We supply guide robots to airport operators and load our own navigation and passenger software.
We need a self-driving guide robot without arms that leads passengers through terminals and shows them the way on a large screen.

1. Volume: 200 a year.
2. It passes and turns on the spot in a 700 mm wide passage, is at most 600 mm deep and 1.6 m high, and weighs at most 80 kg.
3. An upright touch screen of at least 28 inches faces the people it serves. A second screen, of at least 19 inches, faces those who follow it.
4. It drives at 1 m/s or more, indoors, on ramps up to 5 degrees, over 10 mm door sills and across 35 mm lift gaps.
5. It stops from full speed within 0.5 m on a level floor, and stands on the ramp without power.
6. It runs 8 hours on a charge.
7. It charges at our existing station, which gives 54.6 V and 3 A through two sprung pins, 105 mm above the floor and 70 mm apart.
8. It senses people and luggage at shin height over at least 200 degrees ahead, and stops before stairs.
9. It stops when it touches legs or luggage ahead or behind.
10. It doesn't tip over under a 150 N lean on the front screen, a 200 N blow on the emergency stop or a 200 N kick at its foot.
11. The emergency stop lies no higher than 1.5 m. Staff can push the robot away when its battery is flat.
12. Our fitters change the battery and computers on site, from behind, with hand tools and without lifting the robot.

---

## What the terminal asks of the base

I plan on 70 kg, or 687 N.

- **Ramp:** 687 × sin 5° = 60 N along the slope.
- **Lean:** the screen leans back 18°, which squares it to an eye 1.6 m high and 2 m away. A 150 N push into it is 143 N aft and 46 N down, 908 mm up at the screen's middle.
- **Sill:** a 65 mm castor meeting a 10 mm step needs a push of √(32.5² − 22.5²) / 22.5 = 1.04 times its load; a 35 mm gap asks 17.5 / 27.4 = 0.64 times.
- **Energy:** 82 W standing and 112 W driving a third of the time make 92 W on average.

## Turning in 700 mm, and keeping the tyres down

| Choice | Taken | Alternative | Why it loses |
|---|---|---|---|
| Turning axis | Two drive wheels at mid-length, four castors | Drive wheels 150 mm further aft | The nose, 260 mm ahead of the middle, would sweep 2 × 410 = 820 mm |
| Wheel mounting | Sprung swing arms | Wheels fixed to the base | With the front castors on a 10 mm sill, the axle rises 6.6 mm and the tyres leave the floor |
| Motor | Direct-drive hub motor | In-line gearmotor | 83 mm separate tyre and board shelf; the 32 mm arm leaves 51 mm for motor, gears and brake |
| Touch sensing | The whole skirt slides | Contact strip only | A strip under the edge feels only what stands about 40 mm high |
| Large covers | Vacuum-formed | Injection-moulded | A tool over a metre tall for 200 shots a year |

The covers' largest radius about the turning axis is about 315 mm, so a 700 mm passage leaves some 35 mm a side.

## Wheel, brake and arm

The wheels are 170 mm across. The ramp needs 60 × 0.085 / 2 = 2.5 N m from each motor; they give 5 N m rated and 12 N m peak. At 135 rpm the robot would do 1.2 m/s; the controller caps it at 1 m/s.

Each arm pivots 100 mm behind the axle and 35 mm above the floor. Its spring gives about 103 N at a 170 mm lever, or 176 N at the tyre; the wheel's weight brings that to about 224 N. The low pivot means braking adds 0.35 of its force to the tyre load, and driving takes as much away. At a friction of 0.6 the two tyres pull 0.6 × 448 / (1 + 0.6 × 0.35) = 222 N. The castors carry the other 239 N, and 0.35 × 222 = 78 N more while the tyres pull that hard, about half of it in front. So the sill asks about 165 N, or 7 N m a wheel. With the springs 10 mm looser, the tyres would pull 188 N where a sill asks about 190 N, and the robot could stick there. The arm swings 5.5° each way, nearly 10 mm at the wheel. A rubber bump spring joins in after 1 mm of rise and props the body when it heels.

Two 6203 bearings straddle the tyre's middle. The C45 axle is weakest at the arm's face, 60 mm away, where it has flats and a bore. Half the robot's weight on one wheel gives 343 × 60 / 349 mm³ = 59 MPa; C45 yields at about 305 MPa, which leaves room for shocks and the notch.

Spring-applied brakes of 5 N m hold 2 × 5 / 0.085 = 118 N without current, twice what the ramp needs. From 1.2 m/s they would absorb 50 J in 0.43 m, about 0.45 m with the wheels' own inertia, and 40 ms of delay would use up the rest of the 0.5 m. From 1 m/s they take 0.45 / 1.2² = 0.31 m, or 0.35 m with the delay.

## A skirt that is also the bumper

Both skirt halves hang on an aluminium carrier that slides 4 mm forward and 8 mm back under the lower deck. Four springs centre it with 21 N, and its switches open after 1.7 mm. Behind a kicked nose, the edge of the 12 mm base plate takes the force once the carrier has stopped. Steel rails do the same outside the wheels.

A lidar looks through a 30 mm slit above the skirt. Posts and the wall behind it leave about 225° clear. Six sensors look down at the floor near the castors and tyres; two more look about 0.8 m ahead and slow the robot to 0.4 m/s.

## Carrying a screen above an open slit

Four 22 mm steel posts bridge the slit. A lean at the screen's top edge puts about 136 N m on them; over their 150 mm spacing that is 450 N a post, which M8 screws hold. Above stand two aluminium profiles and two sheet cheeks. They carry both displays, so the covers carry neither.

The stop button stands on the back, tilted so that the line of a blow meets the floor 61 mm inside the front castors' contacts. Such a blow can't tip the robot.

## Pieces and how they are made

| Pieces | Material | Process and what it asks |
|---|---|---|
| Shells, skirts | ABS | Vacuum-formed, trimmed; each half must draw off its tool |
| Face and rear panels, neck wall | Acrylic | Laser-cut, flat |
| Ring diffuser, rear lip | PET | Laser-cut |
| Base plate, lower deck, side rails | Mild steel | Laser-cut, powder-coated |
| Upper deck, cheeks, rear plate, display bars | Aluminium 5052 | Laser-cut; bent where needed |
| Battery tray and stop, board shelf, lidar bracket | Mild steel, 2 mm | Laser-cut, bent, zinc-plated |
| Hub shell and cover | Aluminium 6061 | Turned, drilled |
| Axle | Steel C45 | Turned, milled; journals ground |
| Swing arm, pivot block | Aluminium 6061 | Milled |
| Posts | Free-cutting steel | Turned |
| Uprights, crossbars | Aluminium 6063 | Sawn from stock profile |
| Skirt hangers | ABS | Moulded: 1,600 a year justify a small tool |
| Carrier guides, stop pod | PA12 | Printed |
| Sonar bezels | Resin | Printed |
| Circuit boards | FR4 | Etched, assembled |

Bought: motors, encoders, brakes, bearings, tyres, castors, batteries, displays, computers, driver, converter, sensors, speakers, fans and switches.

## Power and leads

To last 8 hours at 92 W with a fifth lost to age, and a tenth left unused, the battery must hold 736 / (0.9 × 0.8) = 1,022 Wh; 818 Wh would do only while new. Its 65 cells of 21.7 × 70 mm, 13 groups of five, hold 46.8 V × 24 Ah = 1,123 Wh. That lasts 11 hours when new and 8.8 hours with a fifth lost. In seven staggered rows the cells take 139 × 224 mm of the 147 × 260 mm case, which leaves room for the protection board. A separate primary pack can lift the brakes when the main battery is flat.

Motor leads have a slack loop at each arm, and the skirt's leads hang in loops. Those to the upper body rise through two holes in each deck, behind the lidar's view. The rear shell carries no wired part.

## Assembly and service

Drives, posts and castors go on the base plate first, then battery and electronics, lower deck with bumper carrier, upper deck with frame, skirts, computers, front display and front shell, and last the rear display and rear shell.

For a battery change, the rear shell comes off, then the rear skirt, whose screws are reached from above through holes in both decks. The battery stop follows, and the battery slides out by its handle. The computers sit on a tray whose upper end reaches behind the rear display's plate. The plate unscrews from behind, and then so does the tray.

## Check against the brief

| Need | Verdict |
|---|---|
| 1. 200 a year | Met by the processes chosen; not costed |
| 2. Size, mass | Met: 624 × 520 × 1433 mm, 70 kg; depth and turning to be checked again once the rear wheels stand further aft |
| 3. Screens | Met: 32 and 21.5 inches |
| 4. Speed, ramp | Met: 1 m/s, where the controller caps it; 118 N rated thrust against 60 N |
| 4. Sills, gaps | To be tested: at a friction of 0.6 the tyres give 222 N, and a sill asks about 165 N from standstill |
| 5. Stop | Met: about 0.31 m from 1 m/s once the brakes grip, 0.35 m with 40 ms of delay |
| 5. Hold | Met: 118 N against 60 N |
| 6. 8 hours | To be tested: 8.8 hours worked out for a battery that has lost a fifth |
| 7. Station | Met: pads 105 mm high, 70 mm apart, and 13 × 4.2 V = 54.6 V; the set-back skirt must keep the pads so |
| 8. View | Met: about 225° |
| 8. Stairs | To be tested: from 0.4 m/s it stops in 0.066 m, and the front sensors look 78 mm ahead of the castors' contacts; down the ramp it needs 0.12 m, so the controller's limit must be lower there |
| 9. Touch | Missed at the front corners |
| 10. Blow, kick | Met: the blow's line falls inside the castors; a kick 72 mm up asks 14 N m, against 687 × 0.088 = 60 N m even sideways, and still over 30 N m once the rear wheels stand close together |
| 10. Lean | Missed at the screen's top edge |
| 11. Stop height, pushing | Met: button top below 1.4 m; reserve pack lifts the brakes |
| 12. Service | Met as drawn; the new rear wheels' mounts must stay below the battery, which slides out 93 mm up |

The weak spots come from my trade-offs:

- **Lean:** at the screen's middle the brakes slip first, and the robot rolls away. At the top edge, 1240 mm up, slipping takes about 139 N m, while the robot's weight resists with about 137 N m. Rear castors that are swung forward and blocked make it worse. They must give way to 80 mm omni wheels, which don't swivel, close together and 57 mm behind where the trailing castors now touch the floor, with the rear skirt and cliff sensors set back to suit. The weight then resists with 137 + 687 × 0.057 = 176 N m, while 150 N at the top edge asks 165 N m. The sprung tyres let the body tilt back first, which may take most of those 11 N m or all of them; how much must be worked out before release, and if too little is left, the rear wheels must go as much further aft as the 600 mm of depth allow. A lean test must confirm the result, and a trial turn that the robot, by then about 590 mm deep, still clears 700 mm.
- **Touch:** toward the front corners the shell stands up to 25 mm ahead of the skirt, so lidar and sonars must find a post there. The skirt doesn't sense a sideways push. Its travel, 8 mm from ahead and 4 mm from behind, is also far shorter than the stopping distance at full speed. Its front corners must come 25 + 8 = 33 mm further forward. The controller must slow the robot near whatever the sonars find, and always astern, where only one sonar looks, to a speed that tests must set. The lidar reports only to the navigation computer, so the buyer's software there must slow the robot likewise near what the lidar finds.
- **Ramp:** downhill only 58 N of braking is left, so stopping from 1.2 m/s would take 0.9 m or more. The cap at 1 m/s cuts that to 0.9 / 1.2² = 0.63 m or more; downhill, the buyer's navigation software must start braking that much earlier.
- **Sill:** once the rear wheels stand further aft, a sill asks just under 200 N of the tyres' 222 N. The tight arm springs also leave the rear wheels hardly any load in a stop, so I must work that load out from the height of the centre of mass, and tests must show that they keep the floor.

The new rear wheels and skirt corners aren't in the model below yet. I hold back its release until they are, and until tests have set the speed near obstacles and astern.

design.py (build123d, millimetres) builds the pieces and their assembly, and ends with product, the parts list, where each made piece names the folder of its shop programs. Its other words: bodies: what moves as one, the first standing still; joins: how the copies of a body hold; joints: a tree, each at 0 in the pose drawn; stops: copies that meet at the end of a range; followers: pushed along until they touch; rolls: how it runs on the floor; springs: their two ends; cables: drawn only; order: each copy with the way it comes from, and how far; show: about six seconds of the product at work; along: threaded on before the wire is fixed; window: a spring in windows of both bodies; bends: pressed aside as the other moves; yearly: how many are made in a year; spec: the ratings, loads, sizes and flows of such a product; drives: what moves each axis. Part 1 of 4:

FILE: design.py
import math
from functools import cache

from build123d import *

# Guide robot on a differential drive. It faces -y, so its left side is +x; the origin lies between the drive wheels.


def sin(degrees):
    return math.sin(math.radians(degrees))


def cos(degrees):
    return math.cos(math.radians(degrees))


def pairs(*points):
    """Each point and its mirror image across x = 0."""
    return [(side * x, *rest) for x, *rest in points for side in SIDES]


def corners(x, y):
    return pairs((x, -y), (x, y))


SIDES = (1, -1)  # left, right
UP, DOWN = (Align.CENTER, Align.CENTER, Align.MIN), (Align.CENTER, Align.CENTER, Align.MAX)
CLEAR = {3: 3.4, 4: 4.5, 5: 5.5, 6: 6.6, 8: 9}  # clearance holes
PITCH = {2: 0.4, 3: 0.5, 4: 0.7, 5: 0.8, 6: 1, 8: 1.25, 10: 1.5, 12: 1.75}
CLINCH_HOLE, CLINCH_STUD_HOLE, STANDOFF_HOLE, INSERT_HOLE = 5.4, 4, 4.2, 5  # for M4 clinch nuts and studs, M3 clinch standoffs and M4 heat-set inserts
THREAD = {4: 9, 6: 15}  # depth of blind threads
SHEET = 2  # plain brackets, bent at a radius of one thickness
EDGE_BREAK = 0.5  # chamfer on the cut edges that a hand meets under the skirt

# Body: height, half width, front, widest line, back, length of the flank, fullness of the front
BODY_ROWS = (
    (255, 312, -259, 2, 260, 158, 0.58),
    (380, 303, -253, -10, 234, 156, 0.73),
    (480, 293, -264, -20, 223, 146, 0.87),
    (580, 284, -274, -31, 226, 126, 0.95),
    (690, 278, -273, -42, 258, 100, 0.97),
    (810, 273, -260, -53, 298, 72, 0.97),
    (940, 271, -222, -48, 307, 46, 0.96),
    (1070, 267, -154, -19, 292, 28, 0.96),
    (1180, 258, -90, 19, 260, 24, 0.96),
    (1260, 244, -42, 46, 216, 24, 0.95),
    (1320, 219, -4, 67, 186, 24, 0.93),
    (1364, 184, 25, 82, 166, 23, 0.84),
    (1396, 142, 50, 93, 151, 19, 0.72),
    (1417, 96, 71, 100, 138, 14, 0.64),
    (1429, 50, 89, 105, 123, 8, 0.6),
    (1433, 18, 100, 106, 112, 3, 0.6),
)
FULL = 0.6  # fullness of the base's oval
LEAN, BACK_LEAN = 18, 5  # of the face; of the back
FACE = Plane((0, -82, 908), x_dir=(1, 0, 0), z_dir=(0, -cos(LEAN), sin(LEAN)))
BACK = Plane((0, 184, 985), x_dir=(-1, 0, 0), z_dir=(0, cos(BACK_LEAN), sin(BACK_LEAN)))
LAND_EDGE_R, FLANK_DRAFT = 10, 1.5  # the front's flat flanks have draft at the seam
SEAM, SEAM_R, SEAM_GAP = ((0, 275), (-66, 935), (106, 1433)), 700, 1  # y and z of the seam, on the widest line
SEAM_TABS, TAB_W, TAB_FOOT, TAB_LAP, TAB_RAMP, TAB_ANGLE, TAB_BOND = (450, 630, 810), 25, 30, 5, 12, 30, 0.4
REAR_TABS, FACE_TABS, FACE_TAB_H, SEAL_T = (540, 720), (260, 400), 13, 1.2
BRACKET_ANGLES, BRACKET, BRACKET_LEAN, BRACKET_UP, BRACKET_IN = (82, -82, 120, -120), (24, 34, 34), 2.5, 20, 25  # on the body deck
FRONT_WALL, REAR_WALL, SKIRT_WALL = 3.6, 3, 3  # as formed
SKIRT_LOW, SKIRT_TOP, SLIT_TOP, NECK_Y = 44, 275, 305, 60
REAR_LOW = SKIRT_TOP + 3  # the skirt slides under the rear shell

# Face: right half of the black oval, in the face's plane
FACE_OUTLINE = ((0, 527), (100, 511), (167, 475), (215, 420), (240, 345), (254, 240), (261, 110), (262, -40), (258, -200), (244, -345), (218, -425), (154, -499), (84, -534), (0, -547))
PANEL_T, PANEL_GAP = 1, 0.5
SCREEN, DISPLAY, DISPLAY_DEPTH, FRONT_VESA = (393, 698), (416, 722), 45, (100, 200)  # VESA 200 x 400
SCREEN_ROOM, OPENING_R = 4, 6  # round each screen in its shell
SMILE_TIP, SMILE_TOP, SMILE_LOW, SMILE_LEDGE, SMILE_T = (203, -387), -467, -518, 4, 3
PINHOLE_AT, PINHOLE_D = (0, 535), 5
PRY_AT, PRY_SLOT, PRY_SLANT = (105, -527), (16, 7), 22  # at the panel's lower edge, half under it
MIC_V, MIC_PORT, MIC_HOLE, GASKET, GASKET_T, GASKET_GAP = 395, 1.5, 3, (104, 12), 3, 2
MICROPHONES, MIC_BOSSES = pairs((15, 0), (45, 0)), pairs((66, 0))
BOSS_D, BOSS_H, BOSS_CHAMFER = 20, 12, 2
SHELL_BOSS_X, SMILE_BOSSES = 236, ((-120, -400), (0, -425), (120, -400))
ANTENNAS = ((110, 430), (0, 470), (-110, 430))

# Back, in its own plane
REAR_OUTLINE = ((0, 412), (58, 394), (109, 340), (141, 268), (156, 150), (160, 0), (155, -150), (140, -255), (104, -343), (56, -398), (0, -417))
REAR_SCREEN, REAR_DISPLAY, REAR_DISPLAY_DEPTH, REAR_VESA = (268, 476), (288, 496), 28, 50  # VESA 100
REAR_SCREWS = corners(60, 300)
# The stop button stands on a pod and is struck from above: the blow's line meets the floor between the castors
STOP_V, STOP_OUT, STOP_LEAN, STOP_HOLE, STOP_LEADS_AT = 355, 34, 15, 22.3, (0, 322)
POD_D, POD_H, POD_WALL, POD_SEAT, POD_V, POD_FLANGE, POD_GAP = 52, 62, 3, 4, 344, (76, 112, 14), 1
POD_SCREWS = pairs((32, 304), (32, 380))
BUTTON_AT, RELEASE_AT, SOCKET_AT = PORTS = (-45, -350), (0, -350), (45, -350)
PORT_HOLE, PORT_ROOM = 16.2, 25
VENTS, VENT = pairs((72, 262), (72, 274), (72, 286)), (60, 6)
CROWN_PORT_Y, CROWN_PORT_Z, CROWN_PORT_D, CROWN_SLOPE = 123, 1429, 18, 27

# Skirt: height, half width, depth in front; depth and fullness behind, where it covers the rear castors
SKIRT_ROWS = (
    (22, 220, 221, 246, 0.9),
    (44, 247, 228, 248, 0.86),
    (72, 267, 235, 250, 0.79),
    (108, 284, 242, 252, 0.71),
    (152, 299, 248, 255, 0.64),
    (200, 308, 253, 257, 0.61),
    (249, 311, 258, 259, 0.6),
    (298, 312, 260, 260, 0.6),
)
SONAR_ANGLES, SONAR_Z, SONAR, SONAR_PITCH, SONAR_EYE, SONAR_HOLE = (-47.5, 0, 47.5), 186, (54, 26), 29, 14, 17.2
CAMERA_Z, CAMERA_Y, CAMERA_RECESS, CAMERA_PORTS, CAMERA_PORT_D = 238, -253, (86, 26), (-29, 3, 29), 16
SONAR_SLEEVE, SONAR_DEPTH, CAMERA_DEPTH, SENSOR_SOCKET = 8, 16, 20, (12.4, 5.8, 7)  # JST XH
AFT, RECEIVER_Z, RECEIVER, RECEIVER_PORT = 180, 145, (24, 20, 10), 16  # the rear sonar's and the dock receiver's angle
HANGER_ANGLES, HANGER_REACH, HANGER_W, HANGER_H, HANGER_LEAN, ACCESS_D = (-70, -24, 24, 70, 110, 156, -156, -110), 76, 20, 32, 4, 11
EDGE_STRIP, EDGE_STRIP_END = 5, -95
SKIRT_TABS = {-1: (120, 200), 1: (160, 240)}  # heights in the front and the rear half: each laps under the other
ARCH_X, ARCH_TOP, ARCH_R = (72, 194), 70, 12  # the rear castors swing through these

# The skirt is the bumper: it hangs on a carrier that slides under the lidar deck
BUMP_FORWARD, BUMP_BACK, SLIDE_PLAY = 4, 8, 0.2
CARRIER, CARRIER_INSIDE, CARRIER_T, CARRIER_GAP, CARRIER_LUG, CARRIER_TOE, CARRIER_NOTCH = (370, 440), (306, 396), 4, 4, 20, 34, 5
GUIDE_X, GUIDE_Y, GUIDE, GUIDE_BACK, GUIDE_SCREWS = 171, 145, (38, 48, 16), 27, ((-20, -14), (-20, 14))
CENTRING_D, CENTRING_WIRE, CENTRING_FITTED, CENTRING_FREE, CENTRING_COILS = 10, 0.8, 36, 48, 12  # four centre it with 21 N
SWITCH, SWITCH_FOOT, SWITCH_HOLES, SWITCH_HINGE, SWITCH_TAGS, SWITCH_TAG_L = (19.8, 10.2, 6.4), 2.9, pairs((4.75, 0)), (-8.6, 7.6), (-8, 0.8, 8), 6.4
ROLLER_D, ROLLER_AT, LEVER_REST = 4.8, (16, 3.4), 10
SWITCH_Y, SWITCH_LAND, CAM_ANGLE = 20, 13.6, 40  # the cam presses the roller in by 2.5
SWITCH_PLATE, SWITCH_PLATE_T, SWITCH_PLATE_SCREWS, SWITCH_SETTING = (48, 12), 4, pairs((18, 0)), 1.5  # set either way, so that the contact opens after 1.7 of the skirt's travel

# Chassis
PLATE, PLATE_Z, PLATE_T = (260, -223, 2, 240, 130, 0.6, 0.8), 75, 12  # it stands at the castors' height, and backs the skirt against kicks
PLATE_TOP = PLATE_Z + PLATE_T
WHEEL_NOTCH, ARM_NOTCH, EDGE_NOTCH = (160, -92, 92), (86, -58, 78), (12, 14)
RAIL_T, RAIL_INSET, RAIL_X, RAIL_L, RAIL_NOTCHES = 4, 1, 184, 236, ((229, 184), (246, 72))  # inner edge and length round the tyre and round the hub
CASTORS, CASTOR_D, CASTOR_W, CASTOR_TREAD, CASTOR_TRAIL = pairs((106, -132), (130, 205)), 65, 54, 14, 18
CASTOR_RIM_D, CASTOR_HEAD_D, CASTOR_COLLAR = 53, 24, 5
POSTS, POST_D = pairs((196, -106), (196, 106), (125, 160)), 16
DECK, DECK_T = (285, 235), 4
RING_INSIDE, RING_T, RING_BOND, RING_GAP, RING_END, STRIP_T = (245, 205), 3, 0.1, 1, 72, 1.5  # it slides with the skirt, just over the deck
REAR_LIP_INSIDE = (280, 230)
RING_Z = SKIRT_TOP - RING_T
DECK_TOP = RING_Z - RING_GAP
DECK_Z = DECK_TOP - DECK_T
CARRIER_Z = DECK_Z - CARRIER_GAP - CARRIER_T
SLIT_POST_X, SLIT_POST_Y, SLIT_POST_D, SLIT_POST_THREAD = 144, (-45, 105), 22, 18
SLIT_POSTS = pairs(*[(SLIT_POST_X, y) for y in SLIT_POST_Y])
BODY_DECK, BODY_DECK_Z, BODY_DECK_T = (299, -249, -4, 229, 151, 0.64), 311, 5
FLOOR = BODY_DECK_Z + BODY_DECK_T  # what the upper frame stands on
TRUNKS, TRUNK_HOLE, TRUNK_BORE = pairs((46, 160)), 38, 32
NECK_HALF, NECK_T, NECK_TAB = 292, 4, 20
NECK_TABS = pairs((90, NECK_Y + NECK_T / 2))
LIDAR_Y, LIDAR_Z, LIDAR_D, LIDAR_BASE, LIDAR_HOLES, LIDAR_SCREWS = -120, 244, 60, 56, corners(22, 22), corners(36, 56)
SPEAKERS, SPEAKER_CUT, SPEAKER_HOLES = pairs((218, 0)), 73, corners(31.5, 31.5)
FANS, FAN, FAN_T, FAN_BORE, FAN_HOLES = pairs((55, -10)), 80, 25, 76, corners(35.75, 35.75)
GUARD_SLOTS, GUARD_SLOT_W = ((6, 74), (18, 66), (30, 46)), 7  # under each fan
# The cliff sensors look straight down: from the base plate ahead of each front castor and each tyre, and from the battery stop behind
CLIFF_SENSORS, REAR_CLIFF_SENSORS, CLIFF_NOSE, CLIFF_NOTCH = pairs((100, -192), (186, -132)), pairs((58, 226)), 8, 26
# The drop sensors stand on the body deck and warn early: they look through the slit at the floor 0.8 m ahead
DROP_SENSORS, DROP_ANGLE = pairs((190, -96)), 22
DROP_SENSOR_D, DROP_SENSOR_L, DROP_NOSE, DROP_UP, CLIFF_HOLE = 12, 55, 25, 18, 12.5
DROP_BRACKET, DROP_SCREWS, BEAM_SLOT, BEAM_SLOT_AT = (38, 26, 31), pairs((13, 17)), (52, 11), -58  # too narrow for a finger

# Wheel, along its axle from the tyre's middle outward
TRACK, WHEEL_D, TYRE_W, RIM_D, LIP_D = 400, 170, 45, 140, 146
AXLE_Z, STRETCH = WHEEL_D / 2, 0.025  # rubber is stretched onto its seat
BEARING_BORE, BEARING_D, BEARING_W, BEARING_SHOULDER = 17, 40, 12, 32  # 6203
BEARING_SEAT = BEARING_D - 0.02  # N7: the outer ring turns under the load
OUTER_BEARING, INNER_BEARING, END_PLAY = 17, -34, 0.2
HUB_FACE, HUB_BOSS_D, HUB_BOSS_END, HUB_ROOM_D = 25, 56, 34, 116
COVER_T, COVER_SPIGOT, SPIGOT_PLAY, COVER_BOSS_END, HUB_SCREW_R, HUB_SCREW_COUNT = 4, 3, 0.08, -37, 66, 6
SQUARE, SQUARE_D, SQUARE_END, COVER_BORE = 32, 40, -45, 22  # the cover's square drives the brake disc
COVER_SEAT = -TYRE_W / 2
STATOR_D, STACK, STATOR_BORE, STATOR_TEETH, MAGNET_RING_D, MAGNET_L, AIR_GAP = 110, 20, 22, 27, 124, 22, 0.6
STATOR_WEB, COIL_L, MAGNETS, ENCODER_R, PRESS, PLAY = 6, 30, 30, 28, 0.04, 0.04
JOURNAL_D = BEARING_BORE - 0.012  # g6, ground: the inner rings stand still under the load, and slide on
AXLE_TIP = 42  # it is in its bearing before the stator meets the magnets
AXLE_END, AXLE_END_D, AXLE_SHOULDER, AXLE_FLATS, AXLE_COLLAR_D, AXLE_BORE, LEAD_SLOT, LEAD_SLOT_AT = -94, 16, -60, 14, 24, 8, (10, 7), -16
LINER = 0.7  # wall of the grommets that guard the motor's lead
BRAKE_D, BRAKE_L, BRAKE_BORE, BRAKE_SCREWS, DISC_D, DISC_T, DISC_AT, BRAKE_GAP = 84, 22, 44, pairs((38, 0)), 68, 4, -44, 0.1

# Suspension: the arm leads from a low pivot, so braking presses the tyre down by 0.35 of its force
ARM_X, ARM_W, PIVOT, PIVOT_R, PIN_D, BUSH_D, SWING = 124, 32, (100, 35), 11, 10, 12, 5.5
BELLY_Z, TAIL_LOW, TAIL_TOP, TAIL_END, ARM_FILLET = 78.5, 113.5, 126, -130, 10
PIN_HEAD, CLIP_GROOVE = (14, 3), (9.6, 1.1)  # circlip DIN 471
BLOCK, BLOCK_SLOT, BLOCK_FLOOR, BLOCK_SCREWS = (60, 32, PLATE_Z - PIVOT[1] + PIVOT_R), 34.4, 26, corners(23.5, 10)
CLAMP_T, CLAMP_SCREW_Y, CLAMP_THREAD, AXLE_NOTCH, LEAD_IN = 12, 18, 15, 16.2, 0.4  # the clamp's screws are tightened to 7 N m
SPRING_Y, SPRING_D, SPRING_WIRE, SPRING_FITTED, SPRING_FREE, SPRING_COILS = -70, 33, 2.5, 70, 123, 7  # 2 N/mm, 224 N at the tyre with the wheel's weight
POCKET_D, POCKET_DEPTH, POCKET_MOUTH, BOLT_SLOT, GUIDE_PILOT, GUIDE_HEAD, GUIDE_BORE = 34, 3, 20, (10, 28), (27, 6), (37, 4), 8.2
STUD_Y, ROD_D, ROD_SLOT, STUD_HEAD, BUFFER_D, BUFFER_T = -108, 10, (12, 31), (24, 4), 26, 6
BUMP_SPRING, BUMP_GAP = (25, 11, 50), 2  # after 1 mm at the tyre it adds 120 N/mm, so that the drive wheels prop the body when it heels
SPRING_Z = TAIL_TOP - POCKET_DEPTH

# Battery and base electrics
BATTERY, BATTERY_Y, BATTERY_PLUG, BATTERY_HANDLE, HANDLE_BAR = (147, 260, 85), 50, (60, 159), (100, 30), (8, 14)
PAD, PAD_T, PAD_X = (26, 220), 4, 35  # felt, unsqueezed: the battery slides on it with 22 N
SIDE_PAD, SIDE_PAD_T, SIDE_GAP = (120, 20), 3, 2
TRAY_LIP, TRAY_END, TRAY_SCREWS = 26, 125, corners(58, 90)
BATTERY_Z = PLATE_TOP + SHEET + PAD_T
SHELF_TOP = BATTERY_Z + BATTERY[2] + PAD_T + SHEET
SHELF_HALF, SHELF_FOOT, SHELF_L, SHELF_SCREWS, SHELF_RELIEF, SHELF_WINDOWS = 78, 94, 280, corners(88, 120), (16, 30), ((-77, 70), (0, 70), (77, 70))
STANDOFF_H, BOARD_T = 6, 1.6
BOARD_Z = SHELF_TOP + STANDOFF_H
CONTROL_BOARD, CONTROL_Y, CONTROL_HOLES = (140, 62), -52, corners(65, 26)
POWER_BOARD, POWER_Y, POWER_HOLES = (140, 100), 136, corners(65, 45)
BOARD_HOLES = [(x, y + middle) for screws, middle in ((CONTROL_HOLES, CONTROL_Y), (POWER_HOLES, POWER_Y)) for x, y in screws]
CONTROL_SOCKETS = {
    "right sonar": (-52, -25), "right drop": (-37, -25), "supply": (-24, -25), "front drop": (-11, -25), "front sonar": (4, -25), "edge": (20, -25), "left drop": (36, -25), "left sonar": (52, -25),
    "bumper": (-43, -8), "rear sonar": (23, -6), "rear drop": (38, -6),
    "CAN": (-51, 25), "battery": (-37, 25), "link": (-21, 25), "stop": (-6, 25), "host": (6, 25), "receiver": (21, 25), "ring": (35, 25), "smile": (48, 25),
}
POWER_SOCKETS = {
    "battery": (-58, -12), "drive": (58, -12), "right brake": (-62, 7), "left brake": (-51, 7), "reserve": (56, 19),
    "socket": (-48, 42), "button": (-34, 42), "release": (-20, 42), "stop": (-6, 42), "dock": (8, 42), "link": (28, 42), "converter": (48, 42),
}
SMILE_BOARD, SMILE_SOCKET = ((182, -388), (182, -436), (110, -488), (40, -508)), (60, -400)  # right half, in the face's plane
DRIVER, DRIVER_Y, DRIVER_HOLES, LUG_T = (116, 97, 31), 32, corners(65, 38), 3
CONVERTER, CONVERTER_Y, CONVERTER_HOLES = (74, 74, 32), -132, corners(44, 28)
CONTACT_ANGLES, CONTACT_Z, CONTACT_D, CONTACT_T, CONTACT_SPIGOT, CONTACT_CHAMFER, CONTACT_PORT = (172, -172), 105, 28, 2, (8, 12), 1, 8.2
BATTERY_END = BATTERY_Y + BATTERY[1] / 2
BATTERY_STOP, BATTERY_STOP_SCREWS, WASHER_T, TERMINAL_T = (136, 56, 26), pairs((20, 38)), 1, 0.8
RESERVE, RESERVE_Y, RESERVE_HOLES = (72, 72, 38), 80, pairs((44, 0))  # on the body deck

# Upper frame
PROFILE, PROFILE_BORE, PROFILE_THREAD, PROFILE_HOLE, SLOT, SLOT_LIP = 30, 6.8, 20, 8.2, 8.2, 2.2  # 30 x 30 profile, slot 8
UPRIGHT_X, UPRIGHT_Y, UPRIGHT_TOP, CROSSBARS = 110, 110, 1270, (400, 640, 980, 1255)
CHEEK_X, CHEEK_T, FLANGE, FLANGE_V, FLANGE_SCREW_X, CHEEK_TOE, CHEEK_HEEL = UPRIGHT_X + PROFILE / 2, 3, 32, 260, 143, -135, 150
CHEEK_WINDOWS = (((-95, 370), (75, 370), (75, 605), (-80, 605)), ((-65, 675), (75, 675), (75, 960), (28, 960)))
BAR_T, BAR_W, BAR_STEP_X, BAR_END, BAR_SCREWS = 5, 44, 213, 248, corners(FLANGE_SCREW_X, 11)
BARS = ((0, -FRONT_VESA[1]), (0, FRONT_VESA[1]))
SHELL_BOSSES = pairs(*[(SHELL_BOSS_X, v) for _, v in BARS]) + list(SMILE_BOSSES) + [(u, MIC_V) for u, _ in MIC_BOSSES]
REAR_T, REAR_SPINE, REAR_ARM_V, REAR_ARM_W, REAR_STEP_V, REAR_END = 4, 160, 260, 28, 281, 312
TONGUES = ((90, 390), (124, -368))  # width and end
REAR_PLATE_SCREWS = corners(FLANGE_SCREW_X, REAR_ARM_V)
RACK_W, RACK_TOP, RACK_SCREWS = 180, 710, pairs((70, CROSSBARS[0]), (70, CROSSBARS[1]))
CROWN_W, CROWN_TOP, CROWN_END, CROWN_SCREWS = 110, 1380, 138, pairs((30, CROSSBARS[-1]))
NAVIGATOR, NAVIGATOR_Z, INTERFACE, INTERFACE_Z, COMPUTER_HOLES = (160, 90, 45), 470, (170, 90, 30), 575, corners(37.5, 37.5)  # VESA 75
COMPUTERS, UNIT_THREAD = ((0, NAVIGATOR_Z), (0, INTERFACE_Z)), 9
FUSE_BLOCK, FUSE_BLOCK_Z, FUSE_BLOCK_HOLES = (96, 30, 22), 685, pairs((55, 0))
CROWN_CAMERA_HOLES = pairs((9, 0))
CROWN_HOLES = [(x, CROWN_PORT_Y) for x, _ in CROWN_CAMERA_HOLES]
CLIPS = pairs((UPRIGHT_X, 780), (UPRIGHT_X, 930), (UPRIGHT_X, 1080))
FRAME_FRONT = Plane((0, UPRIGHT_Y - PROFILE / 2, 0), x_dir=(1, 0, 0), z_dir=(0, -1, 0))
FRAME_REAR = Plane((0, UPRIGHT_Y + PROFILE / 2, 0), x_dir=(-1, 0, 0), z_dir=(0, 1, 0))
CROWN_PORT = Plane((0, CROWN_PORT_Y, CROWN_PORT_Z), x_dir=(1, 0, 0), z_dir=(0, sin(CROWN_SLOPE), cos(CROWN_SLOPE)))
STOP_SEAT = Location((0, STOP_V, STOP_OUT), (STOP_LEAN - 90, 0, 0))  # on the pod: z along the button, y toward the rear plate
DROP_PLACES = [Pos(x, y, FLOOR) for x, y in DROP_SENSORS]
DROP_AXIS = Location((0, 0, SHEET / 2), (DROP_ANGLE - 90, 0, 0)) * Pos(0, -DROP_UP)  # in the bracket's leg; the beam leaves along -z
GUIDES = [Location((side * GUIDE_X, y, DECK_Z), (0, 0, 90 - side * 90)) for side in SIDES for y in (-GUIDE_Y, GUIDE_Y)]
SWITCHES = [Location((side * (CARRIER_INSIDE[0] / 2 - SWITCH_LAND), SWITCH_Y, DECK_Z - SWITCH_PLATE_T - SWITCH[2]), (0, 0, -side * 90)) for side in SIDES]
LEVER = Location((*SWITCH_HINGE, SWITCH[2] / 2), (0, 0, LEVER_REST))


# ---------------------------------------------------------------- shapes that several pieces share


def quarters(half, front, mid, back, flank, full, back_full=FULL, draft=0):
    """The left half of a plan outline, from the front to the back."""
    return [
        Edge.make_bezier((0, front), (full * half, front), (half - flank * sin(draft), mid - flank), (half, mid)),
        Edge.make_bezier((half, mid), (half + flank * sin(draft), mid + flank), (back_full * half, back), (0, back)),
    ]


def oval_row(half, depth, back=None, back_full=FULL):
    return half, -depth, 0, back or depth, FULL * depth, FULL, back_full


def plan(*row):
    left = quarters(*row)
    return Face(Wire(left + [edge.mirror(Plane.YZ) for edge in left]))


def oval(half, depth):
    return plan(*oval_row(half, depth))


def ring_through(points):
    return Wire([Edge.make_spline(points, periodic=True, parameters=list(range(len(points) + 1)))])


@cache
def skin(rows, side, wall=0):
    """The solid lofted through plan outlines, or the room inside its wall. side: the cover that is cut from it, -1 front, 1 rear."""
    if not wall:
        rings = []
        for z, *row in rows:
            left = [(p.X(), p.Y(), z) for edge in quarters(*row) for p in (edge.geom_adaptor().Value(k / 10) for k in range(10))]
            points = [*left, (0, row[3], z), *[(-x, y, z) for x, y, _ in left[:0:-1]]]
            rings.append(ring_through(points if side > 0 else points[20:] + points[:20]))
        return Solid.make_loft(rings)
    outside, rings = max(skin(rows, side).faces(), key=lambda face: face.area), []
    for v in (k / 90 for k in (0, 1, 2, 3, 4.5, *range(6, 91, 3))):
        normals = [outside.normal_at(u / 80, v) for u in range(80)]
        if v == 0:  # the lowest ring stays in its plane
            normals = [Vector(n.X, n.Y) / (1 - n.Z**2) for n in normals]
        points = [outside.position_at(u / 80, v) - normal * wall for u, normal in enumerate(normals)]
        level = sum(p.Z for p in points) / len(points)
        rings.append(ring_through([Vector(p.X, p.Y, level) for p in points] if v == 1 else points))
    return Solid.make_loft(rings)


@cache
def body_form(side, wall=0):
    """The body with the flat land of its face (-1) or of its back (1)."""
    land, length = (FACE, 1200) if side < 0 else (BACK, 1060)
    form = skin(tuple((*row, FULL, FLANK_DRAFT * (side < 0)) for row in BODY_ROWS), side, wall)
    with BuildPart() as body:
        add(form)
        with Locations(land.offset(-wall)):
            Box(800, length, 300, align=UP, mode=Mode.SUBTRACT)
        fillet(body.faces().filter_by(land)[0].edges(), LAND_EDGE_R - wall)
    return body.part


@cache
def beside_seam(side, gap=SEAM_GAP / 2):
    """All that lies in front of (-1) or behind (1) the seam."""
    (y0, z0), (y1, z1), (y2, z2) = SEAM
    low, high = 2 * z0 - z1, 2 * z2 - z1
    with BuildPart() as room:
        with BuildSketch(Plane.YZ) as outline:
            with Locations((side * gap, 0)):
                Polygon((2 * y0 - y1, low), (y1, z1), (2 * y2 - y1, high), (side * 600, high), (side * 600, low), align=None)
            fillet(outline.vertices().sort_by_distance((y1, z1, 0))[0], SEAM_R)
        extrude(amount=600, both=True, dir=(1, 0, 0))
    return room.part


def skirt_skin(side, wall=0):
    return skin(tuple((z, *oval_row(*row)) for z, *row in SKIRT_ROWS), side, wall)


@cache
def on_skirt(angle, z, wall=0):
    """The plane that touches the skirt at an angle from the nose, its normal pointing out."""
    face = max(skirt_skin(-1 if abs(angle) < 90 else 1, wall).faces(), key=lambda f: f.area)
    ray = Axis((0, 0, z), (sin(angle), -cos(angle), 0))
    point, normal = max(face.find_intersection_points(ray), key=lambda hit: hit[0].dot(ray.direction))
    return Plane(point, x_dir=Vector(0, 0, 1).cross(normal), z_dir=normal)


def hanger_place(angle):
    """Under the carrier at the skirt's inner wall: y points inward."""
    wall = on_skirt(angle, CARRIER_Z - HANGER_H / 2, SKIRT_WALL)
    rocked = HANGER_H / 2 * abs(wall.z_dir.Z + sin(HANGER_LEAN))  # where the wall leans more or less than the foot, an edge of the foot bears
    return Plane((wall.origin.X, wall.origin.Y, CARRIER_Z), x_dir=wall.x_dir, z_dir=(0, 0, 1)).location * Pos(0, rocked)


@cache
def shell_wall(shell):
    return max(body_form(shell, FRONT_WALL if shell < 0 else REAR_WALL).faces(), key=lambda face: face.area)


@cache
def in_shell(shell, start, way):
    """Where a ray meets the inside of the front (-1) or the rear (1) shell, and the outward normal there."""
    return max(shell_wall(shell).find_intersection_points(Axis(start, way)), key=lambda hit: hit[0].dot(Vector(way)))


def seated(wall, point, normal, half, length):
    """A tab's flat foot on the hollow wall of a front (-1) or a rear (1) cover: its corners bear, and adhesive fills the rest."""
    tangent = Plane(point, x_dir=normal.cross(Vector(0, -half, 0)), z_dir=-normal)
    sags = [wall.distance_to(tangent.from_local_coords(corner)) for corner in pairs((TAB_W / 2, -length / 2))]
    return tangent.location * Pos(0, (TAB_FOOT - length) / 2, max(sags) - 0.06)


def tab_place(shell, side, z):
    """On a shell's inner wall, half a tab's foot from the seam: y points to the other shell, z inward."""
    (y0, z0), (y1, z1), _ = SEAM
    seam = y0 + (y1 - y0) * (z - z0) / (z1 - z0)
    point, normal = in_shell(shell, (0, seam + shell * TAB_FOOT / 2, z), (side, 0, 0))
    if shell > 0:
        return seated(shell_wall(shell), point, normal, shell, TAB_FOOT)
    return Plane(point, x_dir=normal.cross(Vector(0, 1, 0)), z_dir=-normal).offset(TAB_BOND).location


def skirt_tab_place(half, side, z):
    """The same in the front (-1) or the rear (1) skirt."""
    wall = max(skirt_skin(half, SKIRT_WALL).faces(), key=lambda face: face.area)
    hits = wall.find_intersection_points(Axis((0, half * (TAB_FOOT - TAB_LAP) / 2, z), (side, 0, 0)))
    point, normal = max(hits, key=lambda hit: side * hit[0].X)
    return seated(wall, point, normal, half, TAB_FOOT + TAB_LAP)


def face_tab_place(side, v):
    """Behind the face at its rim: y points outward, z inward."""
    point, normal = in_shell(-1, behind(FACE, 0, v, LAND_EDGE_R + 1), (side, 0, 0))
    foot = behind(FACE, point.X, v, FRONT_WALL)
    return Plane(foot, x_dir=FACE.z_dir.cross(normal), z_dir=-FACE.z_dir).location * Pos(0, -TAB_BOND)


def bracket_place(angle):
    """On the body deck at a shell's inner wall: y points inward."""
    point, normal = in_shell(-1 if abs(angle) < 90 else 1, (0, 0, FLOOR + BRACKET_UP), (sin(angle), -cos(angle), 0))
    return Plane((point.X, point.Y, FLOOR), x_dir=Vector(0, 0, 1).cross(normal), z_dir=(0, 0, 1)).location * Pos(0, TAB_BOND)


def plan_points(frames, points):
    return [tuple((frame * Pos(*point)).position)[:2] for frame in frames for point in points]


def hanger_screws():
    return plan_points(map(hanger_place, HANGER_ANGLES), [(0, HANGER_REACH)])


def rear_fixings():
    """On the outside of the rear brackets' legs, z pointing out."""
    return [bracket_place(angle) * Location((0, 0, BRACKET_UP), (90 - BRACKET_LEAN, 0, 0)) for angle in BRACKET_ANGLES[2:]]


def panel_outline(half_outline, more=0):
    with BuildSketch() as outline:
        with BuildLine():
            Spline(*half_outline, *[(-u, v) for u, v in half_outline[-2:0:-1]], periodic=True)
        make_face()
        if more:
            offset(amount=more)
    return outline.sketch


def smile(more=0, tip=1.5):
    """The crescent, larger or smaller all round, with rounded tips."""
    with BuildSketch() as crescent:
        for middle, grow, mode in ((SMILE_LOW, more, Mode.ADD), (SMILE_TOP, -more, Mode.SUBTRACT)):
            rise = SMILE_TIP[1] - middle
            radius = (SMILE_TIP[0] ** 2 + rise**2) / (2 * rise)
            with Locations(Location((0, middle + radius), 90)):
                Circle(radius + grow, mode=mode)
        fillet(crescent.vertices(), tip)
    return crescent.sketch


def screen_opening(screen):
    return RectangleRounded(screen[0] + 2 * SCREEN_ROOM, screen[1] + 2 * SCREEN_ROOM, OPENING_R, mode=Mode.PRIVATE)


def light_opening(play=0):
    return smile(-SMILE_LEDGE - play, tip=4 - play)


def pod_outline(more=0):
    width, length, radius = POD_FLANGE
    return Pos(0, POD_V) * RectangleRounded(width + 2 * more, length + 2 * more, radius + more, mode=Mode.PRIVATE)


def horseshoe(half, depth):
    """The front half of an oval, with straight flanks back to the ring's ends."""
    outline = oval(half, depth)
    with BuildSketch() as shape:
        add(outline)
        Rectangle(800, 400, align=(Align.CENTER, Align.MIN), mode=Mode.SUBTRACT)
        Rectangle(2 * half, RING_END, align=(Align.CENTER, Align.MIN))
    return shape.sketch


def pry_slot(side):
    return Location((side * PRY_AT[0], PRY_AT[1]), side * PRY_SLANT) * SlotOverall(*PRY_SLOT, mode=Mode.PRIVATE)


def folded(*points, thickness=SHEET, bend=1):
    """The section of a bent sheet, by the corners of its middle line. bend: the inner radius, in thicknesses."""
    with BuildSketch() as section:
        with BuildLine():
            FilletPolyline(*points, radius=(bend + 0.5) * thickness)
        trace(line_width=thickness)
    return section.sketch


def turned(*points, plane=Plane.XZ):
    """The half section (radius, z) of a round piece."""
    with BuildSketch(plane) as section:
        Polygon(*points, align=None)
    return section.sketch


def moved(points, x=0, y=0):
    return [(px + x, py + y) for px, py in points]


def around(places, pattern):
    return [point for place in places for point in moved(pattern, *place)]


def behind(plane, u, v, depth):
    """A point of the product, by its place on the face or the back and its depth under it."""
    return tuple(plane.from_local_coords((u, v, -depth)))


def thread(d, depth=None):
    """Sizes of a blind tapped hole: core radius, thread radius, thread depth, drilled depth."""
    depth = depth or THREAD[d]
    return round(d - PITCH[d], 1) / 2, d / 2, depth, depth + 3 * PITCH[d]


def holes(groups):
    """Circles for (diameter, places) groups."""
    with BuildSketch() as pattern:
        for diameter, places in groups:
            with Locations(*places):
                Circle(diameter / 2)
    return pattern.sketch


# ---------------------------------------------------------------- covers


def make_front_shell():
    outside, room, half = body_form(-1), body_form(-1, FRONT_WALL), beside_seam(-1)
    recess, screen, light = panel_outline(FACE_OUTLINE, PANEL_GAP), screen_opening(SCREEN), light_opening()
    ports = [holes([(MIC_HOLE, moved(MICROPHONES, y=MIC_V))]), *map(pry_slot, SIDES)]
    with BuildPart() as shell:
        add(outside)
        add(half, mode=Mode.INTERSECT)
        split(bisect_by=Plane.XY.offset(SLIT_TOP))
        add(room, mode=Mode.SUBTRACT)
        with BuildSketch(FACE.offset(-PANEL_T)):
            add(recess)
        extrude(amount=2 * PANEL_T, dir=FACE.z_dir, mode=Mode.SUBTRACT)
        with BuildSketch(FACE.offset(-FRONT_WALL - 1)):
            add([screen, light, *ports])
            with Locations(PINHOLE_AT):
                Circle(PINHOLE_D / 2)
            with Locations(*SHELL_BOSSES):  # a pin through these locates each boss while it is bonded
                Circle(INSERT_HOLE / 2)
        extrude(amount=2 * FRONT_WALL, dir=FACE.z_dir, mode=Mode.SUBTRACT)
    return shell.part


def make_rear_shell():
    """It carries nothing that is wired: buttons and socket stay on the frame when it comes off."""
    outside, room, half, screen = body_form(1), body_form(1, REAR_WALL), beside_seam(1), screen_opening(REAR_SCREEN)
    ports, pod, fixings = holes([(CLEAR[4], REAR_SCREWS), (PORT_ROOM, PORTS)]), pod_outline(POD_GAP), rear_fixings()
    with BuildPart() as shell:
        add(outside)
        add(half, mode=Mode.INTERSECT)
        split(bisect_by=Plane.XY.offset(REAR_LOW))
        add(room, mode=Mode.SUBTRACT)
        with Locations((0, NECK_Y, SLIT_TOP)):  # the slit runs on to the neck
            Box(800, 200, 100, align=(Align.CENTER, Align.MAX, Align.MAX), mode=Mode.SUBTRACT)
        with BuildSketch(BACK.offset(-REAR_WALL - 1)):
            add([screen, ports, pod])
            with Locations(*VENTS):
                SlotOverall(*VENT)
        extrude(amount=2 * REAR_WALL, dir=BACK.z_dir, mode=Mode.SUBTRACT)
        with Locations(CROWN_PORT):
            Cylinder(CROWN_PORT_D / 2, 16, mode=Mode.SUBTRACT)
        with Locations(*fixings):
            Cylinder(CLEAR[5] / 2, 16, mode=Mode.SUBTRACT)
    return shell.part


def make_crown_window():
    with BuildPart() as window:
        Cylinder(CROWN_PORT_D / 2 - 0.1, REAR_WALL, align=UP)
    return window.part


@cache
def skirt_form(side, wall=0):
    """The skirt's solid; in front it has the shallow recess of the depth camera."""
    form, flare = skirt_skin(side, wall), 10
    with BuildPart() as skirt:
        add(form)
        if side < 0:
            for depth in (0, flare):
                with BuildSketch(Plane.XZ.offset(depth - CAMERA_Y - wall)):
                    with Locations((0, CAMERA_Z)):
                        SlotOverall(*(size + 2 * depth + 0.8 * wall for size in CAMERA_RECESS))
            loft(mode=Mode.SUBTRACT)
    return skirt.part


def skirt_half(side):
    outside, room = skirt_form(side), skirt_form(side, SKIRT_WALL)
    with BuildPart() as half:
        add(outside)
        with Locations((0, side * (200 + SEAM_GAP / 2), SKIRT_LOW)):
            Box(800, 400, SKIRT_TOP - SKIRT_LOW, align=UP, mode=Mode.INTERSECT)
        add(room, mode=Mode.SUBTRACT)
    return half.part


def make_front_skirt():
    half, sonars = skirt_half(-1), [on_skirt(angle, SONAR_Z) for angle in SONAR_ANGLES]
    with BuildPart() as skirt:
        add(half)
        with Locations(*sonars), GridLocations(SONAR_PITCH, 0, 2, 1):
            Cylinder(SONAR_HOLE / 2, 20, mode=Mode.SUBTRACT)
        with Locations(*[(x, CAMERA_Y, CAMERA_Z) for x in CAMERA_PORTS]):
            Cylinder(CAMERA_PORT_D / 2, 20, rotation=(90, 0, 0), mode=Mode.SUBTRACT)
    return skirt.part


def make_rear_skirt():
    half, sonar, receiver = skirt_half(1), on_skirt(AFT, SONAR_Z), on_skirt(AFT, RECEIVER_Z)
    contacts = [on_skirt(angle, CONTACT_Z) for angle in CONTACT_ANGLES]
    with BuildPart() as skirt:
        add(half)
        with BuildSketch(Plane.XZ):
            with Locations(*pairs((sum(ARCH_X) / 2, 0))):
                RectangleRounded(ARCH_X[1] - ARCH_X[0], 2 * ARCH_TOP, ARCH_R)
        extrude(amount=-300, mode=Mode.SUBTRACT)
        with Locations(*contacts):
            Cylinder(CONTACT_PORT / 2, 20, mode=Mode.SUBTRACT)
        with Locations(sonar), GridLocations(SONAR_PITCH, 0, 2, 1):
            Cylinder(SONAR_HOLE / 2, 20, mode=Mode.SUBTRACT)
        with Locations(receiver):
            Cylinder(RECEIVER_PORT / 2, 20, mode=Mode.SUBTRACT)
    return skirt.part


def make_face_panel():
    outline, window = panel_outline(FACE_OUTLINE), smile(0.3, tip=1.8)
    with BuildPart() as panel:
        with BuildSketch():
            add(outline)
            Rectangle(SCREEN[0] + 2 * PANEL_GAP, SCREEN[1] + 2 * PANEL_GAP, mode=Mode.SUBTRACT)
            add(window, mode=Mode.SUBTRACT)
            with Locations(*moved(MICROPHONES, y=MIC_V)):
                Circle(MIC_PORT / 2, mode=Mode.SUBTRACT)
        extrude(amount=PANEL_T, dir=(0, 0, 1))
    return panel.part


def make_rear_panel():
    outline, pod = panel_outline(REAR_OUTLINE), pod_outline(POD_GAP)
    ports = holes([(14, REAR_SCREWS), (PORT_ROOM, PORTS)])  # the washers bear on the shell
    with BuildPart() as panel:
        with BuildSketch():
            add(outline)
            Rectangle(REAR_SCREEN[0] + 2 * PANEL_GAP, REAR_SCREEN[1] + 2 * PANEL_GAP, mode=Mode.SUBTRACT)
            add([ports, pod], mode=Mode.SUBTRACT)
            with Locations(*VENTS):
                SlotOverall(*VENT, mode=Mode.SUBTRACT)
        extrude(amount=PANEL_T, dir=(0, 0, 1))
    return panel.part


def make_stop_pod():
    """It is open toward the rear plate, and its flange lies flush with the rear panel."""
    flange, pattern, seat = pod_outline(), holes([(CLEAR[4], POD_SCREWS)]), Plane(STOP_SEAT)
    with BuildSketch() as section:
        Circle(POD_D / 2)
        Rectangle(POD_D, 2 * STOP_OUT, align=(Align.CENTER, Align.MIN))
    with BuildPart() as pod:
        extrude(seat * section.sketch, amount=POD_H, dir=-seat.z_dir)
        fillet(pod.edges().filter_by(seat), POD_WALL)
        split(bisect_by=Plane.XY)
        extrude(flange, amount=REAR_WALL + PANEL_T)
        with BuildSketch(seat.offset(-POD_SEAT)):
            add(section.sketch)
            offset(amount=-POD_WALL)
        extrude(amount=POD_H - POD_SEAT - POD_WALL, dir=-seat.z_dir, mode=Mode.SUBTRACT)
        with Locations(seat):
            Cylinder(STOP_HOLE / 2, 3 * POD_SEAT, mode=Mode.SUBTRACT)
        extrude(pattern, amount=REAR_WALL + PANEL_T, mode=Mode.SUBTRACT)
    return pod.part


def make_smile_diffuser():
    """Its rim lies on the shell's ledge, flush with the face panel."""
    outline, plug = smile(), light_opening(0.5)
    with BuildPart() as diffuser:
        extrude(outline, amount=PANEL_T, dir=(0, 0, 1))
        extrude(plug, amount=SMILE_T - PANEL_T, dir=(0, 0, -1))
    return diffuser.part


def skirt_rim(side):
    """The room inside the skirt's top edge, less the adhesive."""
    room = Pos(0, 0, -RING_Z) * section(skirt_skin(side, SKIRT_WALL), Plane.XY.offset(RING_Z))
    with BuildSketch() as rim:
        add(room)
        offset(amount=-RING_BOND)
    return rim.sketch


def make_ring_diffuser():
    """Tough opal sheet, bonded in the front skirt's top edge. It laps over the deck, so that no gap opens or shuts as the skirt slides."""
    rim, inside = skirt_rim(-1), horseshoe(*RING_INSIDE)
    with BuildPart() as ring:
        with BuildSketch():
            add(rim)
            with Locations((0, RING_END)):  # it ends under the neck wall
                Rectangle(800, 400, align=(Align.CENTER, Align.MIN), mode=Mode.SUBTRACT)
            add(inside, mode=Mode.SUBTRACT)
        extrude(amount=RING_T, dir=(0, 0, 1))
    return ring.part


def make_rear_lip():
    """It carries the ring on round the rear skirt's top edge, and slides under the rear shell."""
    rim, inside = skirt_rim(1), oval(*REAR_LIP_INSIDE)
    with BuildPart() as lip:
        with BuildSketch():
            add(rim)
            add(inside, mode=Mode.SUBTRACT)
            with Locations((0, RING_END + SEAM_GAP)):
                Rectangle(800, 400, align=(Align.CENTER, Align.MAX), mode=Mode.SUBTRACT)
        extrude(amount=RING_T, dir=(0, 0, 1))
    return lip.part


def make_neck_wall():
    """Closes the slit behind the lidar. It stands on the deck, and the ring slides under its ends."""
    notch = RING_T + 2 * RING_GAP
    with BuildPart() as wall:
        with BuildSketch():
            with Locations((0, notch)):
                Rectangle(2 * NECK_HALF, BODY_DECK_Z - DECK_TOP - notch - 0.5, align=(Align.CENTER, Align.MIN))
            Rectangle(2 * (RING_INSIDE[0] - 6), notch, align=(Align.CENTER, Align.MIN))
            with Locations(*[(x, 0) for x, _ in NECK_TABS]):
                Rectangle(NECK_TAB, DECK_T, align=(Align.CENTER, Align.MAX))
        extrude(amount=NECK_T)
    return wall.part


def make_sonar_bezel():
    curve, cap, sleeve = 520, 1.5, SONAR_SLEEVE
    with BuildPart() as bezel:
        with BuildSketch(Plane.XY.offset(-sleeve)):
            SlotOverall(*SONAR)
        extrude(amount=2 * sleeve)
        with Locations((0, 0, -curve)):  # the cap follows the skirt
            Cylinder(curve + cap, 40, rotation=(90, 0, 0), mode=Mode.INTERSECT)
            Cylinder(curve, 40, rotation=(90, 0, 0), mode=Mode.SUBTRACT)
        with GridLocations(SONAR_PITCH, 0, 2, 1):
            Cylinder(SONAR_HOLE / 2 - 0.1, sleeve, align=DOWN)
            Cylinder(SONAR_EYE / 2 + 0.2, 3 * sleeve, mode=Mode.SUBTRACT)
    return bezel.part


def make_skirt_hanger():
    """Its foot is bonded in the skirt, its arm is screwed under the carrier."""
    foot_w, foot_t, foot_r, bond, wall, boss_d, boss_h, draft = 30, 3.7, 220, 0.05, 3, 11, 18, 0.8
    with BuildPart() as hanger:
        with BuildSketch():
            Rectangle(foot_w, 2 * foot_t)
            Rectangle(wall, HANGER_REACH, align=(Align.CENTER, Align.MIN))  # rib
        extrude(amount=-HANGER_H, taper=draft)
        with BuildSketch(Plane.YZ):
            Polygon((foot_t + 2, -HANGER_H), (HANGER_REACH - boss_d / 2, 1 - boss_h), (HANGER_REACH + 1, 1 - boss_h), (HANGER_REACH + 1, -HANGER_H), align=None)
        extrude(amount=wall, both=True, mode=Mode.SUBTRACT)
        with BuildSketch():
            Polygon((-HANGER_W / 2, 0), (HANGER_W / 2, 0), (boss_d / 2 - 1, HANGER_REACH), (1 - boss_d / 2, HANGER_REACH), align=None)
        extrude(amount=-wall, taper=draft)
        with BuildSketch():
            with Locations((0, HANGER_REACH)):
                Circle(boss_d / 2)
        extrude(amount=-boss_h, taper=draft)
        roots = pairs((wall / 2, HANGER_REACH / 2, -wall), (wall / 2, foot_t, -HANGER_H / 2), (HANGER_W / 4, foot_t, -wall), (HANGER_W / 2, foot_t, -wall / 2))
        fillet([hanger.edges().sort_by_distance(root)[0] for root in roots], wall / 4)
        with Locations(Location((0, bond, -HANGER_H / 2), (HANGER_LEAN, 0, 0)) * Pos(0, foot_r)):  # the foot follows the skirt
            Cylinder(foot_r, 3 * HANGER_H, mode=Mode.INTERSECT)
        with BuildSketch():
            with Locations((0, HANGER_REACH)):
                Circle(INSERT_HOLE / 2)
        extrude(amount=-boss_h, taper=0.55, mode=Mode.SUBTRACT)
    return hanger.part


def tab(*corners, bend=1):
    """A strip along the corners of its middle line, which ends in a ramp for the other shell's edge."""
    section = folded(*corners, bend=bend)
    with BuildPart() as strip:
        extrude(Plane.YZ * section, amount=TAB_W / 2, both=True)
    return strip.part


def make_seam_tab():
    """It is bonded in the front shell. The rear shell's edge rides up its ramp, and bears on it when a hand pushes."""
    knee = TAB_FOOT / 2 + TAB_LAP
    return tab((-TAB_FOOT / 2, SHEET / 2), (knee, SHEET / 2), (knee + TAB_RAMP * cos(TAB_ANGLE), SHEET / 2 + TAB_RAMP * sin(TAB_ANGLE)))


def make_rear_tab():
    """It is bonded in the rear shell between two seam tabs, so that neither edge can be pulled out past the other."""
    knee = TAB_FOOT / 2 - SHEET
    return tab((-TAB_FOOT / 2, SHEET / 2), (knee, SHEET / 2), (knee + 2 * TAB_RAMP * cos(TAB_ANGLE), SHEET / 2 + 2 * TAB_RAMP * sin(TAB_ANGLE)))


def make_face_tab():
    """Higher up the front shell is only a lid: this tab stands on its back."""
    return tab((-TAB_FOOT, SHEET / 2), (-SHEET / 2, SHEET / 2), (-SHEET / 2, FACE_TAB_H), (-SHEET / 2 - TAB_RAMP * sin(TAB_ANGLE), FACE_TAB_H + TAB_RAMP * cos(TAB_ANGLE)), bend=2.5)

def make_shell_bracket():
    """Its foot is screwed to the body deck. Its leg is bonded in the front shell, or takes a screw through the rear one."""
    width, depth, height = BRACKET
    leg = Location((0, 0, BRACKET_UP), (90 - BRACKET_LEAN, 0, 0))
    section = folded(*[(SHEET / 2 + (z - BRACKET_UP) * sin(BRACKET_LEAN), z) for z in (height, SHEET / 2)], (depth, SHEET / 2))
    with BuildPart() as bracket:
        extrude(Plane.YZ * section, amount=width / 2, both=True)
        with Locations(leg, Pos(0, BRACKET_IN)):
            Cylinder(CLINCH_HOLE / 2, 3 * SHEET, mode=Mode.SUBTRACT)
    return bracket.part


def make_shell_boss():
    with BuildPart() as boss:
        Cylinder(BOSS_D / 2, BOSS_H, align=UP)
        chamfer(boss.edges().sort_by(Axis.Z)[-1], BOSS_CHAMFER)
        Hole(INSERT_HOLE / 2)
    return boss.part


# ---------------------------------------------------------------- chassis

PLATE_THROUGH = POSTS + around(pairs((ARM_X, PIVOT[0])), BLOCK_SCREWS) + pairs((ARM_X, STUD_Y))
PLATE_TAPPED = moved(TRAY_SCREWS + SHELF_SCREWS, y=BATTERY_Y) + moved(CONVERTER_HOLES, y=CONVERTER_Y) + moved(BATTERY_STOP_SCREWS, y=BATTERY_END)
PLATE_THREADS = ((4, PLATE_TAPPED), (8, pairs((ARM_X, SPRING_Y))), (10, CASTORS))


def base_plate_blank():
    outline = plan(*PLATE)
    pattern = holes([(CLEAR[6], PLATE_THROUGH), (CLIFF_HOLE, CLIFF_SENSORS), *PLATE_THREADS])
    with BuildPart() as plate:
        with BuildSketch():
            add(outline)
            for inner, front, back in (WHEEL_NOTCH, ARM_NOTCH):
                with Locations(*pairs((inner + 100, (front + back) / 2))):
                    RectangleRounded(200, back - front, 6, mode=Mode.SUBTRACT)
            with Locations((CONTROL_SOCKETS["edge"][0], PLATE[1])):  # for the safety edge's lead
                RectangleRounded(*EDGE_NOTCH, 3, mode=Mode.SUBTRACT)
            with Locations(*moved(REAR_CLIFF_SENSORS, y=CLIFF_NOTCH / 2)):
                SlotOverall(2 * CLIFF_NOTCH, CLIFF_NOTCH, rotation=90, mode=Mode.SUBTRACT)
            add(pattern, mode=Mode.SUBTRACT)
        extrude(amount=PLATE_T, dir=(0, 0, 1))
    return plate.part


def make_base_plate():
    blank = base_plate_blank()
    with BuildPart() as plate:
        add(blank)
        chamfer([edge for side in plate.faces().filter_by(Plane.XY) for edge in side.outer_wire().edges()], EDGE_BREAK)
        for d, places in PLATE_THREADS:
            with Locations(*places), Locations(Pos(0, 0, PLATE_T), Rot(180, 0, 0)):
                CounterSinkHole(d / 2, d / 2 + EDGE_BREAK, PLATE_T, counter_sink_angle=90)
    return plate.part


def make_side_rail():
    """It bridges the base plate's notch outside the wheel, and backs the skirt's flank against kicks."""
    outline = plan(*PLATE)
    with BuildPart() as rail:
        with BuildSketch():
            add(outline)
            offset(amount=-RAIL_INSET)
            with Locations((RAIL_X + 100, 0)):
                RectangleRounded(200, RAIL_L, 6, mode=Mode.INTERSECT)
            for inner, length in RAIL_NOTCHES:
                RectangleRounded(2 * inner, length, 12, mode=Mode.SUBTRACT)
            with Locations(*POSTS):
                Circle(CLEAR[6] / 2, mode=Mode.SUBTRACT)
        extrude(amount=RAIL_T, dir=(0, 0, 1))
    return rail.part


def make_post():
    length = DECK_Z - PLATE_TOP
    with BuildPart() as post:
        Cylinder(POST_D / 2, length, align=UP)
        chamfer(post.edges().filter_by(GeomType.CIRCLE), 0.5)
        with Locations(Pos(0, 0, length), Rot(180, 0, 0)):
            CounterBoreHole(*thread(6))
    return post.part


def make_slit_post():
    with BuildPart() as post:
        Cylinder(SLIT_POST_D / 2, BODY_DECK_Z - DECK_TOP, align=UP)
        chamfer(post.edges().filter_by(GeomType.CIRCLE), 0.5)
        with Locations(Pos(0, 0, BODY_DECK_Z - DECK_TOP), Rot(180, 0, 0)):
            CounterBoreHole(*thread(8, SLIT_POST_THREAD))
    return post.part


DECK_TAPPED = plan_points(GUIDES, GUIDE_SCREWS)


def make_lidar_deck():
    outline = oval(*DECK)
    pattern = holes([(CLEAR[6], POSTS), (CLEAR[8], SLIT_POSTS), (ACCESS_D, hanger_screws()), (CLEAR[4], moved(LIDAR_SCREWS, y=LIDAR_Y)), (LIDAR_D + 6, [(0, LIDAR_Y)]), (TRUNK_HOLE, TRUNKS), (4, DECK_TAPPED)])
    with BuildPart() as deck:
        with BuildSketch():
            add(outline)
            add(pattern, mode=Mode.SUBTRACT)
            with Locations(*NECK_TABS):
                Rectangle(NECK_TAB + 0.6, NECK_T + 0.4, mode=Mode.SUBTRACT)
            with Locations(*plan_points(SWITCHES, SWITCH_PLATE_SCREWS)):
                SlotCenterToCenter(2 * SWITCH_SETTING, CLEAR[4], mode=Mode.SUBTRACT)
        extrude(amount=DECK_T, dir=(0, 0, 1))
    return deck.part


def body_deck_threads():
    brackets = plan_points(DROP_PLACES, DROP_SCREWS) + plan_points(map(bracket_place, BRACKET_ANGLES), [(0, BRACKET_IN)])
    return (3, around(SPEAKERS, SPEAKER_HOLES)), (4, around(FANS, FAN_HOLES) + brackets + moved(RESERVE_HOLES, y=RESERVE_Y))


def make_body_deck():
    """A straight driver reaches each of the skirt's screws through it."""
    outline = plan(*BODY_DECK)
    pattern = holes([(CLEAR[8], SLIT_POSTS + pairs((UPRIGHT_X, UPRIGHT_Y))), (TRUNK_HOLE, TRUNKS), (ACCESS_D, hanger_screws()), (SPEAKER_CUT, SPEAKERS), *body_deck_threads()])
    with BuildPart() as deck:
        with BuildSketch():
            add(outline)
            add(pattern, mode=Mode.SUBTRACT)
            for y, length in GUARD_SLOTS:
                with Locations(*around(FANS, [(0, y), (0, -y)])):
                    SlotOverall(length, GUARD_SLOT_W, mode=Mode.SUBTRACT)
            with Locations(*plan_points(DROP_PLACES, [(0, BEAM_SLOT_AT)])):
                SlotOverall(*BEAM_SLOT, rotation=90, mode=Mode.SUBTRACT)
        extrude(amount=BODY_DECK_T, dir=(0, 0, 1))
    return deck.part


def make_drop_bracket():
    width, depth, height = DROP_BRACKET
    section = folded((depth, SHEET / 2), (0, SHEET / 2), (-height * sin(DROP_ANGLE), SHEET / 2 + height * cos(DROP_ANGLE)))
    with BuildPart() as bracket:
        extrude(Plane.YZ * section, amount=width / 2, both=True)
        with Locations(*DROP_SCREWS):
            Cylinder(CLEAR[4] / 2, 3 * SHEET, mode=Mode.SUBTRACT)
        with Locations(DROP_AXIS):
            Cylinder(DROP_SENSOR_D / 2 + 0.15, 3 * SHEET, mode=Mode.SUBTRACT)
    return bracket.part


def make_skirt_carrier():
    """The ends of its notches stop on the guides, its windows take the springs, and two vees work the switches."""
    rail, cam, toes = CARRIER_INSIDE[0] / 2, 8, plan_points(map(hanger_place, HANGER_ANGLES), [(0, CARRIER_TOE)])
    with BuildPart() as carrier:
        with BuildSketch():
            RectangleRounded(*CARRIER, 56)
            RectangleRounded(*CARRIER_INSIDE, 14, mode=Mode.SUBTRACT)
            for (x, y), toe in zip(hanger_screws(), toes):  # a side lug runs on over its hanger, and bears on the deck when the rim is lifted
                ends = [(math.copysign(GUIDE_X, x), y), toe] if abs(x) > rail else [(x, math.copysign((CARRIER_INSIDE[1] + CARRIER_LUG) / 2, y))]
                for end in ends:
                    SlotCenterPoint(((x + end[0]) / 2, (y + end[1]) / 2), end, CARRIER_LUG)
            with Locations(*hanger_screws()):
                Circle(CLEAR[5] / 2, mode=Mode.SUBTRACT)
            with Locations(*moved(corners(rail, GUIDE_Y), y=(BUMP_FORWARD - BUMP_BACK) / 2)):
                Rectangle(2 * CARRIER_NOTCH, GUIDE[1] + BUMP_FORWARD + BUMP_BACK, mode=Mode.SUBTRACT)
            with Locations(*corners(GUIDE_X, GUIDE_Y)):
                Rectangle(CENTRING_D + 1, CENTRING_FITTED, mode=Mode.SUBTRACT)
            for side, (x, y) in zip(SIDES, plan_points([switch * LEVER for switch in SWITCHES], [ROLLER_AT])):
                with Locations(Location((x + side * ROLLER_D / 2 / cos(CAM_ANGLE), y), 90 - side * 90)):
                    Polygon((0, 0), (-cam * sin(CAM_ANGLE), cam * cos(CAM_ANGLE)), (-cam * sin(CAM_ANGLE), -cam * cos(CAM_ANGLE)), align=None, mode=Mode.SUBTRACT)
        extrude(amount=CARRIER_T, dir=(0, 0, 1))
    return carrier.part


def make_carrier_guide():
    """It hangs under the lidar deck, which closes its spring's pocket. Its mouth points along x."""
    throat = CARRIER_INSIDE[0] / 2 + CARRIER_NOTCH - SLIDE_PLAY - GUIDE_X
    with BuildPart() as guide:
        with Locations((-GUIDE_BACK, 0, 0)):
            Box(*GUIDE, align=(Align.MIN, Align.CENTER, Align.MAX))
        fillet(guide.edges().filter_by(Axis.Z), 3)
        with Locations((throat, 0, CARRIER_Z - DECK_Z)):
            Box(*GUIDE[:2], CARRIER_T + 3 * SLIDE_PLAY, align=(Align.MIN, Align.CENTER, Align.MIN), mode=Mode.SUBTRACT)
        Box(CENTRING_D + 1, CENTRING_FITTED, CARRIER_GAP + (CARRIER_T + CENTRING_D) / 2 + SLIDE_PLAY, align=DOWN, mode=Mode.SUBTRACT)
        with Locations(*GUIDE_SCREWS):
            Hole(CLEAR[4] / 2)
    return guide.part


def make_switch_plate():
    """It carries a bumper switch, and is clamped under two slots of the lidar deck."""
    pattern = holes([(2, SWITCH_HOLES), (4, SWITCH_PLATE_SCREWS)])
    with BuildPart() as plate:
        with BuildSketch():
            RectangleRounded(*SWITCH_PLATE, 3)
            add(pattern, mode=Mode.SUBTRACT)
        extrude(amount=SWITCH_PLATE_T)
    return plate.part
